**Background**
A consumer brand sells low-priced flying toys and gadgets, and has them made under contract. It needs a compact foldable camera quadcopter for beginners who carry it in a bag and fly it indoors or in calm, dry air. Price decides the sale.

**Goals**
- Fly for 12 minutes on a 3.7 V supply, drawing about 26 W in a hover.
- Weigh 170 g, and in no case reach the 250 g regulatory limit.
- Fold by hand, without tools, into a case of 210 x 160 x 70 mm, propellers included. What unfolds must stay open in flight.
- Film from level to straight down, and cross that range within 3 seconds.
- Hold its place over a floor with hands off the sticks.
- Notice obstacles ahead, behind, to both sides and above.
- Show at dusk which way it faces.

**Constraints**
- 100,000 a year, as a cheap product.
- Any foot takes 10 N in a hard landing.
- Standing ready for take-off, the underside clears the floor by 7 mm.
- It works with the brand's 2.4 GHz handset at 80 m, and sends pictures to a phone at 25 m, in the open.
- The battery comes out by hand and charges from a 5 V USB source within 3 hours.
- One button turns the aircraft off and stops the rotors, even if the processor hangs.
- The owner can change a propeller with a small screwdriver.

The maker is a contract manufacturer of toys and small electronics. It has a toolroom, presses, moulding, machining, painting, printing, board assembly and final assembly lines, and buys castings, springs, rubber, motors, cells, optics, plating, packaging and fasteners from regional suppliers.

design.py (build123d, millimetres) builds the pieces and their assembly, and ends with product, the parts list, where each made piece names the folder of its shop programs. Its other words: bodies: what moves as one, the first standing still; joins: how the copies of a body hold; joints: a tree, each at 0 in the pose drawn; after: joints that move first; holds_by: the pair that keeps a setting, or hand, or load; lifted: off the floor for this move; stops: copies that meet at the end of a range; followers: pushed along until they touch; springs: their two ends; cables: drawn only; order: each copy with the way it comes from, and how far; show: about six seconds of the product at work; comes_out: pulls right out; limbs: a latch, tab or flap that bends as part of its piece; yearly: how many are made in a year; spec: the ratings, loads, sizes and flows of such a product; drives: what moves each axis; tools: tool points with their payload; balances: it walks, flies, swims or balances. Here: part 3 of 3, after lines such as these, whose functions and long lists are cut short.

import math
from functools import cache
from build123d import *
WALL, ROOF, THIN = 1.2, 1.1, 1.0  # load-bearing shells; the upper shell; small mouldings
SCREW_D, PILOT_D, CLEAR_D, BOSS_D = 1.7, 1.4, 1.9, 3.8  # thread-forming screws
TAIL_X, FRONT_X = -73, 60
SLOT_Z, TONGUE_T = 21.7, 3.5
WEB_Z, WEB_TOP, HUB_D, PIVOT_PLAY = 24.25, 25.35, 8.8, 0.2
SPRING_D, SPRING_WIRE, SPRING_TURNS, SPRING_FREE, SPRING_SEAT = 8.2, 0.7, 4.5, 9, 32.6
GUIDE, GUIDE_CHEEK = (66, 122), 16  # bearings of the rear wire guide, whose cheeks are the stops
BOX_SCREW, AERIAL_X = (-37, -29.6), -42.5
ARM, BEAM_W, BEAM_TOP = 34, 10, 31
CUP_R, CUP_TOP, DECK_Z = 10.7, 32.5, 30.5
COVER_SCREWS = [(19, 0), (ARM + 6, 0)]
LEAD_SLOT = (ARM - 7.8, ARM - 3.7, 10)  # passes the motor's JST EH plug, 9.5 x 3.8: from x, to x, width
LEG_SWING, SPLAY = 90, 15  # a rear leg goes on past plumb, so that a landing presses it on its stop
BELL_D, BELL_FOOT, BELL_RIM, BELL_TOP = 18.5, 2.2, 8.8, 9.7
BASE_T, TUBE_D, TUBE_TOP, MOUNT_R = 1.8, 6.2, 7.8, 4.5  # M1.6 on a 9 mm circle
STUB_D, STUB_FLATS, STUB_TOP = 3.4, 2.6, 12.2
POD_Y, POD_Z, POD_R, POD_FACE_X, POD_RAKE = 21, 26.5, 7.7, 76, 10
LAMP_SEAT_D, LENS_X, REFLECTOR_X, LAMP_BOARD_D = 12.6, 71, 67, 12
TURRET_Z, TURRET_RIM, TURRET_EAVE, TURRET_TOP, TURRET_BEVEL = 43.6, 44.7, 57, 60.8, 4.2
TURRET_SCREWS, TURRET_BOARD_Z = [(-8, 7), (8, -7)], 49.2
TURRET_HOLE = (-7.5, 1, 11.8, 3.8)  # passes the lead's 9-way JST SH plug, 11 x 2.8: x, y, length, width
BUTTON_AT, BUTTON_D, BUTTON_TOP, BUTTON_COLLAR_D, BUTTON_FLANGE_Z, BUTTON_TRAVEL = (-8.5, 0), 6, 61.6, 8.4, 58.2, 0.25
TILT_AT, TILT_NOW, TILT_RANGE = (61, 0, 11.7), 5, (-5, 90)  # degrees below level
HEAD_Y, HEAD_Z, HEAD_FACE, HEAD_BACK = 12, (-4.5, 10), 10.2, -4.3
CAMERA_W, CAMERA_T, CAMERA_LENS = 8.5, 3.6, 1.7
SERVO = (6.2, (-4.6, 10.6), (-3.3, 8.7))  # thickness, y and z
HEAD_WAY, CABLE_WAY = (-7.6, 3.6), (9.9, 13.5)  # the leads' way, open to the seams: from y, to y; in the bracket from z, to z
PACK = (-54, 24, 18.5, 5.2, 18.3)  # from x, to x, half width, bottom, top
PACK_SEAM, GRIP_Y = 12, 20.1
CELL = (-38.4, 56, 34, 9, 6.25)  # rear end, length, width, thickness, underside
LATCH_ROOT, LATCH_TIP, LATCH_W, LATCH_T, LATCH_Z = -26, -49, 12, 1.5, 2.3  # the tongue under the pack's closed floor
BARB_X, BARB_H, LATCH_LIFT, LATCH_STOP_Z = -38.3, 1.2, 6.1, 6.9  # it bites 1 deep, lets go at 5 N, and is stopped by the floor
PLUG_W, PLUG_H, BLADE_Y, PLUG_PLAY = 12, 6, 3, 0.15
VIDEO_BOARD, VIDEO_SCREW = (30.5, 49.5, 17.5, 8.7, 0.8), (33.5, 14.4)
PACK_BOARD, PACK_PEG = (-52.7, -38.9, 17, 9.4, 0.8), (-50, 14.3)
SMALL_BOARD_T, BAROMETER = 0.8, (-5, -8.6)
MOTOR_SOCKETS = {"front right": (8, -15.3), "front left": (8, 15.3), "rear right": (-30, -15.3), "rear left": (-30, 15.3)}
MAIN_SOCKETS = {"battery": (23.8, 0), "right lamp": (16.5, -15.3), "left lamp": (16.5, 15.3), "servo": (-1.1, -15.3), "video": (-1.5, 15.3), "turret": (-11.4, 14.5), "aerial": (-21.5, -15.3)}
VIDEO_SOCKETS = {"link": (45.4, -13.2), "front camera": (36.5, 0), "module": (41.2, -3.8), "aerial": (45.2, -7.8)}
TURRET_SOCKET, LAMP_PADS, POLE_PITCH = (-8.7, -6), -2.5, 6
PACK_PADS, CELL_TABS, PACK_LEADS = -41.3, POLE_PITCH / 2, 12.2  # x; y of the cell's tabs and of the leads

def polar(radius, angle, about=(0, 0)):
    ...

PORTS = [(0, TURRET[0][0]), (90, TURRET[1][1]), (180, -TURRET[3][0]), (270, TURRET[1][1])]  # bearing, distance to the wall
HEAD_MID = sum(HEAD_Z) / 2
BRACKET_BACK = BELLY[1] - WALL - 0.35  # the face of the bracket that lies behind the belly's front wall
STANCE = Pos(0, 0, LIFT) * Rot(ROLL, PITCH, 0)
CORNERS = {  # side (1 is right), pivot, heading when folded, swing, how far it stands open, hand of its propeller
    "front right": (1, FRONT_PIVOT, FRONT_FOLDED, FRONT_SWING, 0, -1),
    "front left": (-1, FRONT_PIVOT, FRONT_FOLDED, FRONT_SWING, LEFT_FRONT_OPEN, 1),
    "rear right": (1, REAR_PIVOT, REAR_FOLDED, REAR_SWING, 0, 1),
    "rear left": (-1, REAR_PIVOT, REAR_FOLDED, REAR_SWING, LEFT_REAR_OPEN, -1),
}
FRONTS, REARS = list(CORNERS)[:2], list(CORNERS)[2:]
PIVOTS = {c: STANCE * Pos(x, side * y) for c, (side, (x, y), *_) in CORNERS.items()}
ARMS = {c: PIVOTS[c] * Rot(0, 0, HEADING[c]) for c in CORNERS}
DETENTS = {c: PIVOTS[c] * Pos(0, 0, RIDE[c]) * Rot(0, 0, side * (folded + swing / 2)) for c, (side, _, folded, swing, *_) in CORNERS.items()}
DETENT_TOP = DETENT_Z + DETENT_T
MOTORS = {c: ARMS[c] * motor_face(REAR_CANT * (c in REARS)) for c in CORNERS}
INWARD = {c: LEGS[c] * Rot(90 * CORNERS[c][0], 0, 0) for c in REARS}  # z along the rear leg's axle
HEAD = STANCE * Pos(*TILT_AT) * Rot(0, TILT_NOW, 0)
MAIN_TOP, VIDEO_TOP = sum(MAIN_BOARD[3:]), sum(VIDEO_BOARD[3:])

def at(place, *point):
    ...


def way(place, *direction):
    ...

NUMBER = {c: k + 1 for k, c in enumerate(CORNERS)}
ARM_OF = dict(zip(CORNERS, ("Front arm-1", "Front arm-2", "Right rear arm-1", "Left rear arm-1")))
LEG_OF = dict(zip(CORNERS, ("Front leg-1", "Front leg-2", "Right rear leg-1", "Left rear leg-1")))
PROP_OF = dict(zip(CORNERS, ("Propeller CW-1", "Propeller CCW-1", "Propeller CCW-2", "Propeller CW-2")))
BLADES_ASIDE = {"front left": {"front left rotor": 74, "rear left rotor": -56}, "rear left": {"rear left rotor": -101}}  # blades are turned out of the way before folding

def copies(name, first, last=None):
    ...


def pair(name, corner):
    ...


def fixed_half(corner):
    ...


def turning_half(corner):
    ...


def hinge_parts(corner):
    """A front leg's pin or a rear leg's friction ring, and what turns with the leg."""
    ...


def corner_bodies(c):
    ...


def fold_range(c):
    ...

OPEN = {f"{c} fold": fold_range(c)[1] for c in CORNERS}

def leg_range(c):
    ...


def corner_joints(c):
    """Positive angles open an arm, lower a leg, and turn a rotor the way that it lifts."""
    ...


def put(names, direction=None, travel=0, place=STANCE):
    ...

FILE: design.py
ABOVE, BELOW, BEFORE, BEHIND = (0, 0, 1), (0, 0, -1), (1, 0, 0), (-1, 0, 0)


def arm_group(c):
    """A rear leg is screwed on from inside its cup, before the cover goes on."""
    steps = [put(ARM_OF[c]), put(fixed_half(c) + turning_half(c), ABOVE, 15, MOTORS[c]), put(pair("Motor screw", c), BELOW, 20, MOTORS[c])]
    if c in REARS:
        o_ring, washer, screw = hinge_parts(c)
        steps += [{"group": f"{c} leg", "steps": [put(LEG_OF[c]), put(o_ring, ABOVE, 8, INWARD[c])]}, put(f"@{c} leg", BELOW, 10, INWARD[c]),
                  put(washer, BELOW, 12), put(screw, ABOVE, 26, INWARD[c])]
    return {"group": f"{c} arm", "steps": [*steps, put(f"Arm cover-{NUMBER[c]}", BELOW, 10), put(pair("Cover screw", c), BELOW, 12)]}


def front_leg_steps(c):
    pin, foot = hinge_parts(c)
    return [put(LEG_OF[c], BEFORE, 8, ARMS[c]), put(pin, (0, CORNERS[c][0], 0), 12, ARMS[c]), put(foot, BELOW, 5)]


def cable(d, colour, *points):
    """A cable through (body, point) in turn. It runs at each point the way from the one before to the one after."""
    spots = [Vector(*p) for _, p in points]
    runs = [(b - a).normalized() for a, b in zip(spots, spots[1:])]
    ways = [(a + b).normalized() for a, b in zip([runs[0], *runs], [*runs, runs[-1]])]
    return {"d": d, "finish": f"{colour} plastic", "through": [[body, p, [round(v, 4) for v in w]] for (body, p), w in zip(points, ways)]}


def on(body, place, *points):
    return [(body, at(place, *p)) for p in points]


def inboard(*points):
    return on("airframe", STANCE, *points)


WRAP_R = 5.9  # the motor's leads round the pivot's hub


def motor_lead(c, k, colour):
    """One phase (k is -1, 0 or 1): down through the deck, past the cover's boss, round the pivot and up to its socket.
    What the arm has yet to wind round its hub as it opens lies in the hull as a bight."""
    side, pivot, folded, swing, opened, _ = CORNERS[c]
    y, z, slot = 0.95 * k * side, (20.3 if c in FRONTS else 21.5) + 0.9 * k, LEAD_SLOT[0] + 0.75
    level = WEB_TOP - TONGUE_T + 0.45 if c in FRONTS else z
    boss = COVER_SCREWS[0][0]
    points = on(f"{c} arm", MOTORS[c], (-5.2, y, 2.9), (slot - ARM, y, 1)) + on(f"{c} arm", ARMS[c], (slot, y, DECK_Z - 2), (boss + 4.5, side * (2.2 + 0.4 * k), 26 + 0.7 * k),
                                                                             (boss, side * 2.8, 24.5 + 0.9 * k), (boss - 4, side * (1.4 + 0.6 * k), level + 0.7 + 0.5 * k), (11.5, y, level), (7.9, y, level))
    if c in FRONTS:
        points += on(f"{c} arm", ARMS[c], (6.2 + 0.6 * k, y - 1.2 * side, z + 0.2))
    leave = 112 if c in FRONTS else sum(GUIDE) / 2 + 8
    start = folded + opened - (42 if c in FRONTS else 28)
    count = max(round((start - leave) / 40), 1)
    arc = [(*polar(WRAP_R, start + (leave - start) * i / count, pivot), z) for i in range(count + 1)]
    bight = WRAP_R * math.radians(swing - opened) / 2
    sx, sy = MOTOR_SOCKETS[c]
    sx, sy = sx + 2.5 * k, -abs(sy)
    if c in FRONTS:
        run = [(43.4, -27.5, z + 1.4), (43.2, -24, z + 4.4), (42.5, -20.5 + bight, z + 5.5), (38, -17.5 + bight, z + 5.8), (33.5, -20 + bight, z + 5.8), (29.5, -21, z + 6.5),
               (sx + 10, -21, 30), (sx + 3, -19.5, 36.5), (sx, sy, 35.5), (sx, sy, MAIN_TOP + 4)]
    else:
        run = [(*polar(8.6, sum(GUIDE) / 2, pivot), z), (*polar(12, sum(GUIDE) / 2, pivot), z), (-56.5, -16 + bight, z + 2.5), (-54.5, -13.5 + bight, z + 6), (-52, -16 + bight, z + 9),
               (-48, -19, z + 10), (sx - 8, -19.8, 33), (sx - 3, -18, 36.5), (sx, sy, 35.5), (sx, sy, MAIN_TOP + 4)]
    return cable(0.8, colour, *points, *inboard(*((px, side * py, pz) for px, py, pz in arc + run)))


def into(socket):
    """The last points of a cable that comes down into a socket of the main board."""
    x, y = MAIN_SOCKETS[socket]
    return (x + 4, y, MAIN_TOP + 9), (x, y, MAIN_TOP + 6.5), (x, y, MAIN_TOP + 3)


def cores(colours, d, step, *points):
    """Cores side by side along one way, each a step (x, y, z) from the last."""
    shifts = [Vector(step) * (k - (len(colours) - 1) / 2) for k in range(len(colours))]
    return [cable(d, colour, *((body, [round(v, 3) for v in Vector(*p) + shift]) for body, p in points)) for colour, shift in zip(colours, shifts)]


def battery_leads(side, colour):
    """One pole: the flat strip under the lid to the socket, which leaves the pouch 1.1 to swell, and the cell's tab."""
    edge, top = side * (CELL[2] / 2 - 2.5), PACK[4] - THIN - 0.5
    return [
        cable(0.9, colour, *on("battery", STANCE, (PACK_PADS, side * PACK_LEADS, sum(PACK_BOARD[3:])), (PACK_PADS, side * (PACK_LEADS + 1), top - 4), (CELL[0] - 1.6, edge, top - 0.5),
                               *((CELL[0] + CELL[1] * k / 14, edge, top) for k in (0, 1, 7, 13, 14)), (PACK[1] - 4.4, edge - side, top - 0.7), (PACK[1] - 3, side * 10, top - 3), (PACK[1] - 3, side * PLUG_W / 2, PACK_SEAM))),
        cable(0.9, colour, *on("battery", STANCE, (CELL[0], side * CELL_TABS, PACK_SEAM + 1), (PACK_PADS + 0.6, side * CELL_TABS, PACK_SEAM), (PACK_PADS, side * CELL_TABS, sum(PACK_BOARD[3:])))),
    ]


def lamp_lead(side, socket):
    return cores(("red", "black"), 0.6, (0, 0.7, 0), *inboard(
        (REFLECTOR_X - SMALL_BOARD_T, side * POD_Y, POD_Z - LAMP_PADS), (FRONT_X - 1, side * POD_Y, POD_Z + 1), (48, side * 17, 31), (32, side * 15.5, 35), *into(socket)))


def servo_lead():
    """Along the channel under the head, and round a loop of 15 to the bracket's cable way; tilted fully down it needs 12."""
    y, z = HEAD_WAY[0] + 1.4, SERVO[2][0] - 0.6
    return cores(("brown", "red", "orange"), 0.5, (0, 0.5, 0), *on("camera head", HEAD, (1.5, SERVO[1][0], 0), (0.8, y, -1.5), (-1.5, y, z), (HEAD_BACK, y, z)),
                 *inboard((54.4, y - 1.8, 9), (53.6, y - 3.4, 12), (53.6, y - 1.8, 15), (53, y, 13.8), (BRACKET_BACK - 0.6, y, 12.4), (45, y, 13), (38, -2.5, 15), (35.5, -1, 20), (33, -1, 32), (24, -5, 37), (10, -11, 38), *into("servo")))


def camera_flex():
    """6 wide: under the servo, round a loop of 13 behind the head, and into its socket, which is reached from above."""
    x, z = HEAD_FACE - 2 * THIN - CAMERA_T, SERVO[2][0] - 0.6
    return cable(0.15, "brown", *on("camera head", HEAD, (x + 0.2, 0, HEAD_MID - CAMERA_W / 2), (x - 0.7, 0, z + 0.9), (x - 2.3, 0, z), (0, 0, z), (HEAD_BACK, 0, z)),
                 *inboard((55, 0, 9.6), (54.8, 0, 13), (53.6, 0, 14.8), (52.4, 0, 13.2), (BRACKET_BACK - 0.6, 0, 11.6), (45, 0, 12), (VIDEO_SOCKETS["front camera"][0] + 5, 0, VIDEO_TOP + 1), (*VIDEO_SOCKETS["front camera"], VIDEO_TOP + 0.9)))


def turret_lead():
    """Its loop lets the upper shell stand 35 clear while it is plugged in."""
    x, y = TURRET_HOLE[:2]
    return cores(("red", "black", "grey"), 0.7, (0.7, 0, 0.3), *inboard(
        (*TURRET_SOCKET, TURRET_BOARD_Z - 1.5), (x - 0.5, y - 3, TURRET_BOARD_Z - 1.7), (x, y, TURRET_Z + 1), (x, y, TURRET_Z - 2.5), (-10, -3.5, 37.5), (-17, -8, 37), (-24.5, -5, 37),
        (-26, 3, 37), (-21, 10, 37), (-13.5, 14, 36), (*MAIN_SOCKETS["turret"], MAIN_TOP + 6.5), (*MAIN_SOCKETS["turret"], MAIN_TOP + 3)))


OUTRUNNER = "1503 brushless outrunner motor 4000 rpm/V 3.7 V 4 A"
TILT_SERVO, TACT_SWITCH = "micro servo 2 g 3.7 V 0.2 A", "tact switch 6 x 6 x 10, 12 V 50 mA"
SHELL, SILVER = "#333436 plastic", "#c9cbcd paint"


def moulded(name, finish=SHELL, material="ABS", **more):
    return {name: {"folder": name.lower().replace(" ", "_"), "material": material, "finish": finish, **more}}


def bought(name, what, finish=None, **more):
    return {name: {"bought": what, **({"finish": finish} if finish else {}), **more}}


def tapped(start, end):
    return {"male": False, "d": 1.6, "pitch": 0.35, "from": start, "to": end}

PIECES = [
    *(moulded(name) for name in ("Lower shell", "Upper shell", "Belly", "Right shoulder", "Left shoulder", "Nose", "Button", "Front arm", "Right rear arm", "Left rear arm", "Arm cover",
                                 "Front leg", "Right rear leg", "Left rear leg", "Hub cap", "Turret cap", "Turret base", "Battery tray")),
    moulded("Battery lid", set=True),
    *(moulded(name, SILVER) for name in ("Head front", "Head back", "Right bracket", "Left bracket")),
    *(moulded(name, "#3b3c3e plastic", "PA6") for name in ("Propeller CCW", "Propeller CW")),
    *(moulded(name, "#17181a plastic", "PC") for name in ("Turret window", "Port filter", "Faceplate")),  # window and filters are dyed to pass infrared
    moulded("Lamp lens", "clear", "PC"), moulded("Reflector", "chrome"), moulded("Detent", "white plastic", "acetal (POM)"),
    *(moulded(name, "green plastic", "FR4") for name in ("Main board", "Video board", "Battery board", "Lamp board")), moulded("Turret board", "black plastic", "FR4"),
    *(moulded(name, "black foam", "foam") for name in ("Barometer collar", "Barometer foam", "Cell pad")),
    *(bought(f"{use} screw", f"TAPPING {size}", "blackened steel") for use, size in (
        ("Shell", "1.7x6"), ("Belly", "1.7x16"), ("Cover", "1.7x6"), ("Nose", "1.7x6"), ("Bracket", "1.7x6"), ("Video", "1.7x5"), ("Head", "1.7x8"),
        ("Pivot", "1.7x10"), ("Turret", "1.7x12"), ("Leg", "1.7x6"))),
    bought("Board screw", "thread-forming shoulder screw 1.7 x 4, shoulder 2.4 x 2.6", "blackened steel", material="steel",
           threads=[{"male": True, "d": SCREW_D, "pitch": -0.765, "from": [0, 0, -2.6], "to": [0, 0, -6.6]}]),
    bought("Detent spring", f"compression spring, wire {SPRING_WIRE}, outside {SPRING_D}, free length {SPRING_FREE}, 2.5 active coils, ends closed and ground", "steel", material="spring steel"),
    bought("Motor screw", "ISO7045 M1.6x3"), bought("Leg pad", "FOOT 8x1.5"),
    bought("Propeller screw", "zinc-plated pan head screw M1.6 x 4, cross recess, with dry locking patch", "steel", material="steel",
           threads=[{"male": True, "d": 1.6, "pitch": 0.35, "from": [0, 0, 0], "to": [0, 0, -4]}]),
    bought("Leg pin", "light coiled spring pin 2 x 8, ISO 8751", "blackened steel", material="spring steel", flexible=True),
    bought("Friction ring", "ORING 5.5x1.5"), bought("Leg washer", "plain washer 2 x 7 x 0.5", "blackened steel", material="steel"),
    bought("Motor base", OUTRUNNER, "black paint", material="aluminium", grams=0.5, threads=[tapped([*polar(MOUNT_R, a), 0], [*polar(MOUNT_R, a), BASE_T]) for a in (0, 90, 180, 270)]),
    bought("Motor stator", OUTRUNNER, "steel", material="steel", grams=1.6), bought("Motor winding", OUTRUNNER, "copper", material="copper", grams=1.4),
    bought("Motor bearing", OUTRUNNER, "steel", material="steel", grams=0.2), bought("Motor bell", OUTRUNNER, "#dcdddf paint", material="steel", grams=1.7),
    bought("Motor magnets", OUTRUNNER, "nickel", material="steel", grams=1.3),
    bought("Motor rotor", OUTRUNNER, "black paint", material="aluminium", grams=0.8, threads=[tapped([0, 0, STUB_TOP], [0, 0, BELL_TOP - 1.3])]),
    bought("Camera", "camera module 720p 8.5 x 8.5 with JPEG encoder and 24-way flex, 3.3 V 0.1 A", "#55585c plastic", material="plastic", grams=0.5),
    bought("Flow camera", "optical flow camera module 8.5 x 8.5 for board mounting, SPI, 3.3 V 0.02 A", "#55585c plastic", material="plastic", grams=0.5),
    bought("Servo", TILT_SERVO, "blue plastic", material="plastic", grams=1.9), bought("Servo output", TILT_SERVO, "white plastic", material="acetal (POM)", grams=0.1),
    bought("Power switch", TACT_SWITCH, "black plastic", material="plastic", grams=0.2), bought("Switch plunger", TACT_SWITCH, "black plastic", material="plastic", grams=0.2),
    bought("Grommet", "silicone board grommet 5 x 3, neck 3.6, bore 2.4", "blue rubber", material="silicone"),
    bought("Cell", "lithium polymer pouch cell 903456, 3.7 V 1800 mAh 15C", "aluminium", grams=36),
    bought("Battery socket", "two-pole blade socket 20 A with 0.5 lead-ins", "black plastic", material="plastic", grams=0.6),
    bought("Battery plug", "two-pole blade plug 20 A, right-angle, for board mounting", "black plastic", material="plastic", grams=1.4),
]

product = {
    "name": "Folding camera quadcopter with obstacle turret",
    "yearly": 100000,
    "pieces": {name: entry for piece in PIECES for name, entry in piece.items()},
    "bodies": {
        "airframe": ["Lower shell-1"],
        **{name: members for c in CORNERS for name, members in corner_bodies(c).items()},
        "camera head": ["Head front-1", "Head back-1", "Faceplate-1", "Head screw-1", "Camera-1", "Servo-1"],
        "battery": ["Battery tray-1", "Battery lid-1", "Cell-1", "Cell pad-1", "Battery board-1", "Battery socket-1"],
        "button": ["Button-1", "Switch plunger-1"],
    },
    "joins": [
        # Hub caps and reflectors are held by crush ribs, 0.2 tight
        *([f"Hub cap-{NUMBER[c]}", PROP_OF[c], "press"] for c in CORNERS),
        # Thread lock: a dry patch on the propeller screws, liquid on the motor screws
        *([f"Propeller screw-{n}", f"Motor rotor-{n}", "glue"] for n in NUMBER.values()),
        *([screw, f"Motor base-{n}", "glue"] for c, n in NUMBER.items() for screw in pair("Motor screw", c)),
        *(join for n in (1, 2) for join in ([f"Leg pin-{n}", f"Front arm-{n}", "press"], [f"Leg pad-{n}", f"Front leg-{n}", "glue"],
                                            [f"Reflector-{n}", "Nose-1", "press"], [f"Lamp board-{n}", f"Reflector-{n}", "glue"])),
        *([name, "Turret cap-1", "glue"] for name in ("Turret window-1", *copies("Port filter", 1, 4))),
        ["Faceplate-1", "Head front-1", "glue"], ["Camera-1", "Head front-1", "glue"], ["Servo-1", "Head back-1", "glue"],
        ["Servo output-1", "Left bracket-1", "press"], ["Button-1", "Switch plunger-1", "press"],
        ["Flow camera-1", "Video board-1", "solder"], ["Battery plug-1", "Main board-1", "solder"],
        ["Power switch-1", "Turret board-1", "solder"], ["Barometer collar-1", "Main board-1", "glue"], ["Barometer foam-1", "Barometer collar-1", "glue"],
        ["Battery lid-1", "Battery tray-1", "weld"], ["Cell pad-1", "Cell-1", "glue"], ["Cell-1", "Battery tray-1", "glue"],
    ],
    "joints": [
        *(joint for c in CORNERS for joint in corner_joints(c)),
        {"name": "camera tilt", "type": "hinge", "on": "airframe", "moves": "camera head", "at": at(HEAD, 0, 0, 0), "axis": way(STANCE, 0, 1, 0),
         "range": [a - TILT_NOW for a in TILT_RANGE], "lifted": True},
        {"name": "battery", "type": "slide", "on": "airframe", "moves": "battery", "at": at(STANCE, 0, 0, PACK_SEAM), "axis": way(STANCE, *BEHIND), "range": [0, 70],
         "comes_out": True, "after": {"battery latch": LATCH_LIFT}, "holds_by": ["Battery tray-1", "Belly-1"]},
        {"name": "power button", "type": "slide", "on": "airframe", "moves": "button", "at": at(STANCE, *BUTTON_AT, BUTTON_TOP), "axis": way(STANCE, *BELOW),
         "range": [0, BUTTON_TRAVEL], "holds_by": ["Switch plunger-1", "Power switch-1"]},
    ],
    "limbs": [{"name": "battery latch", "of": "Battery tray-1", "box": [[LATCH_TIP - 0.5, -LATCH_W / 2 - 0.5, 0], [LATCH_ROOT - 0.5, LATCH_W / 2 + 0.5, LATCH_Z + LATCH_T + 0.3]],
               "at": [LATCH_ROOT, 0, LATCH_Z + LATCH_T / 2], "axis": [0, 1, 0], "range": [0, LATCH_LIFT]}],
    "stops": [
        *({"joint": f"{c} fold", "at": end, "between": [ARM_OF[c], "Lower shell-1"]} for c in CORNERS for end in fold_range(c)),
        *({"joint": f"{c} leg", "at": end, "between": [LEG_OF[c], ARM_OF[c]]} for c in CORNERS for end in leg_range(c)),
        {"joint": "battery", "at": 0, "between": ["Battery tray-1", "Belly-1"]},
        *({"joint": "power button", "at": end, "between": ["Switch plunger-1", "Power switch-1"]} for end in (0, BUTTON_TRAVEL)),
    ],
    # A spring presses with 10 N: its arm lets go at 60 to 110 mN m, and stays down on its boss under full thrust.
    "followers": [{"joint": f"{c} detent", "between": [f"Detent-{n}", ARM_OF[c]], "toward": -1} for c, n in NUMBER.items()],
    "springs": [{"copy": f"Detent spring-{n}", "from": ["airframe", at(PIVOTS[c], 0, 0, SPRING_SEAT)], "to": [f"{c} detent", at(DETENTS[c], 0, 0, DETENT_TOP)]} for c, n in NUMBER.items()],
    # A rotor gives 2.4 mN m an ampere: 2.2 A for good, 4 A at the peak, 14,800 rpm unloaded.
    # It hovers at 9,100 rpm and 2.1 A. With 0.25 ohm in each motor and bridge and 0.03 in the pack,
    # full throttle draws 3.3 A and lifts 1.6 times the weight on a full cell, 1.4 times on one half spent.
    "drives": [
        *({"joint": f"{c} rotor", "by": [f"Motor stator-{n}", f"Motor rotor-{n}"], "rated": 0.0053, "peak": 0.0096, "speed": 88800} for c, n in NUMBER.items()),
        {"joint": "camera tilt", "by": ["Servo-1", "Servo output-1"], "rated": 0.008, "peak": 0.015, "speed": 40},
    ],
    "tools": [{"on": "Camera-1", "at": at(HEAD, HEAD_FACE, 0, HEAD_MID), "payload_kg": 0}],
    "balances": True,
    # Rails: VBAT, 3.7 V from the cell through its protection (trips at about 35 A, and at 21 A at the least), a 20 A fuse and the blade plug on the main board,
    #   9 A in a hover, 14 A at full throttle and 17 A at the peak; the pack charges at 0.8 A from 5 V USB;
    #   VSW, VBAT switched by the button's latch, 1.2 A: through a 1.1 A resettable fuse to the video board, a 0.5 A one to servo, lamps and turret;
    #   3.0 V, 0.1 A on the main board for processor, sensors and radio;
    #   3.3 V, 0.5 A on the video board from a 4 V boost converter and a regulator, which hold it down to 2.5 V; from that 2.8 V and 1.2 V for the front camera.
    # Each motor: three 26 AWG PTFE leads and a keyed plug to its own six-transistor bridge on VBAT, which senses back-EMF. No brakes or encoders.
    # Servo: a three-core lead to the main board (supply, ground, pulse). Lamps: a two-core lead each, switched on the main board.
    # Turret: supply, ground and a seven-core ribbon (receiver, five emitters, button). Front camera: a 24-way flex to the video board's parallel port.
    # Flow camera: soldered to the video board, and read all the time. That board has a four-core link to the main board. Two wire aerials stand in the shoulders.
    # Stop: pressing the button, or VSW being off, holds all four drive controllers in reset, which opens every bridge without the processor.
    #   The handset stops them through the processor; pulling the battery isolates everything.
    "cables": [
        *(motor_lead(c, k, colour) for c in CORNERS for k, colour in ((-1, "red"), (0, "black"), (1, "white"))),
        *battery_leads(1, "red"), *battery_leads(-1, "black"), *lamp_lead(-1, "right lamp"), *lamp_lead(1, "left lamp"),
        *servo_lead(), camera_flex(), *turret_lead(),
        *cores(("red", "black", "white", "yellow"), 0.6, (0.3, 0.6, 0), *inboard((*VIDEO_SOCKETS["link"], VIDEO_TOP + 1.5), (39, -13, VIDEO_TOP + 2), (35.5, -9.5, 14.5), (34.5, -6, 19.3), (35, -4, 31), (26, 4, 38), (10, 11, 38), *into("video"))),
        cable(0.6, "grey", *inboard((*MAIN_SOCKETS["aerial"], MAIN_TOP + 1.5), (-23.5, -18.6, MAIN_TOP + 1.3), (-28, -20.6, 26), (-36, -20.6, 25.9), (-40.5, -21, 24.8), (AERIAL_X, -22.6, 24.5), (AERIAL_X, -26, 24.5), (AERIAL_X, -29, 27), (AERIAL_X, -29.3, 31))),
        cable(0.6, "grey", *inboard((*VIDEO_SOCKETS["aerial"], VIDEO_BOARD[3] - 3), (38, -1, 5.7), (32.5, 5, 6), (29.5, 7.8, 8.5), (30.5, 8, 14), (30.5, 8, 19), (27, 8.3, 22), (15, 9, 22), (-30, 9, 22), (-39.5, 16, 23.5), (AERIAL_X, 22, 24.5), (AERIAL_X, 26, 24.5), (AERIAL_X, 29, 27), (AERIAL_X, 29.3, 31))),
    ],
    "order": [
        put("Lower shell-1"),
        {"group": "head", "steps": [
            put("Head front-1"), put("Camera-1", BEHIND, 15, HEAD), put(["Servo-1", "Servo output-1"], BEHIND, 12, HEAD), put("Head back-1", BEHIND, 10, HEAD),
            put("Head screw-1", BEHIND, 12, HEAD), put("Faceplate-1", BEFORE, 6, HEAD),
            put("Left bracket-1", (0, 1, 0), 20), put("Right bracket-1", (0, -1, 0), 20), put("Bracket screw-1", (0, -1, 0), 22)]},
        {"group": "video", "steps": [put("Video board-1"), put("Flow camera-1", BELOW, 8)]},
        {"group": "belly", "steps": [put("Belly-1"), put("@video", ABOVE, 18), put(copies("Video screw", 1, 2), ABOVE, 18), put("@head", ABOVE, 20)]},
        put("@belly", BELOW, 20), put(copies("Belly screw", 1, 4), BELOW, 22),
        *(step for c in CORNERS for step in (arm_group(c), put(f"@{c} arm", ABOVE, 25))),
        put(copies("Detent", 1, 4), ABOVE, 18), put(copies("Detent spring", 1, 4), ABOVE, 15),
        {"group": "board", "steps": [
            put("Main board-1"), put("Battery plug-1", BELOW, 8),
            put("Barometer collar-1", ABOVE, 8), put("Barometer foam-1", ABOVE, 8), put(copies("Grommet", 1, 4), ABOVE, 6)]},
        put("@board", ABOVE, 25), put(copies("Board screw", 1, 4), ABOVE, 15),
        {"group": "nose", "steps": [
            put("Nose-1"), put(copies("Lamp lens", 1, 2), BEHIND, 30), put(copies("Reflector", 1, 2), BEHIND, 30), put(copies("Lamp board", 1, 2), BEHIND, 30)]},
        put("@nose", BEFORE, 20), put(copies("Nose screw", 1, 2), ABOVE, 15),
        {"group": "turret", "steps": [
            put("Turret cap-1"), put("Turret window-1", ABOVE, 6), *(put(f"Port filter-{k + 1}", (*polar(1, bearing), 0), 8) for k, (bearing, _) in enumerate(PORTS)),
            {"group": "turret board", "steps": [put("Turret board-1"), put(["Power switch-1", "Switch plunger-1"], ABOVE, 8), put("Button-1", ABOVE, 8)]},
            put("@turret board", BELOW, 20), put("Turret base-1", BELOW, 8)]},
        {"group": "top", "steps": [put("Upper shell-1"), put("@turret", ABOVE, 10), put(copies("Turret screw", 1, 2), BELOW, 30)]},
        put("@top", ABOVE, 30), put(copies("Shell screw", 1, 5), BELOW, 20),
        put(["Right shoulder-1", "Left shoulder-1"], ABOVE, 30), put(copies("Pivot screw", 1, 2), ABOVE, 20), put(copies("Shell screw", 6, 7), BELOW, 15),
        *(step for c in FRONTS for step in front_leg_steps(c)),
        *(put(name, ABOVE, 25, MOTORS[c]) for c, n in NUMBER.items() for name in (PROP_OF[c], f"Propeller screw-{n}", f"Hub cap-{n}")),
        {"group": "battery", "steps": [
            put("Battery tray-1"), put("Cell-1", ABOVE, 12), put("Battery board-1", ABOVE, 10), put("Battery socket-1", ABOVE, 10), put("Cell pad-1", ABOVE, 5), put("Battery lid-1", ABOVE, 12)]},
        put("@battery", BEHIND, 70),
    ],
    "show": [
        {"move": OPEN, "seconds": 1},
        {"move": {f"{c} leg": leg_range(c)[1] for c in CORNERS}, "seconds": 0.6},
        {"move": {"power button": BUTTON_TRAVEL}, "seconds": 0.2},
        {"move": {"power button": 0}, "light": True, "seconds": 0.2},
        {"move": {**{f"{c} rotor": 1440 for c in CORNERS}, "camera tilt": 80}, "seconds": 2, "steady": True},
        {"move": {**{f"{c} rotor": 2880 + BLADES_ASIDE.get(c, {}).get(f"{c} rotor", 0) for c in CORNERS}, "camera tilt": 0}, "seconds": 2, "steady": True},
        {"move": {**{f"{c} leg": 0 for c in FRONTS}, "rear right fold": 0}, "seconds": 0.6},
        {"move": {f"{c} fold": fold_range(c)[0] for c in CORNERS}, "seconds": 0.9},
        {"move": {f"{c} leg": -LEG_SWING for c in REARS}, "seconds": 0.5},
    ],
    "spec": {"grams": 170, "volts": 3.7, "watts": 26, "run_hours": 0.2},
}
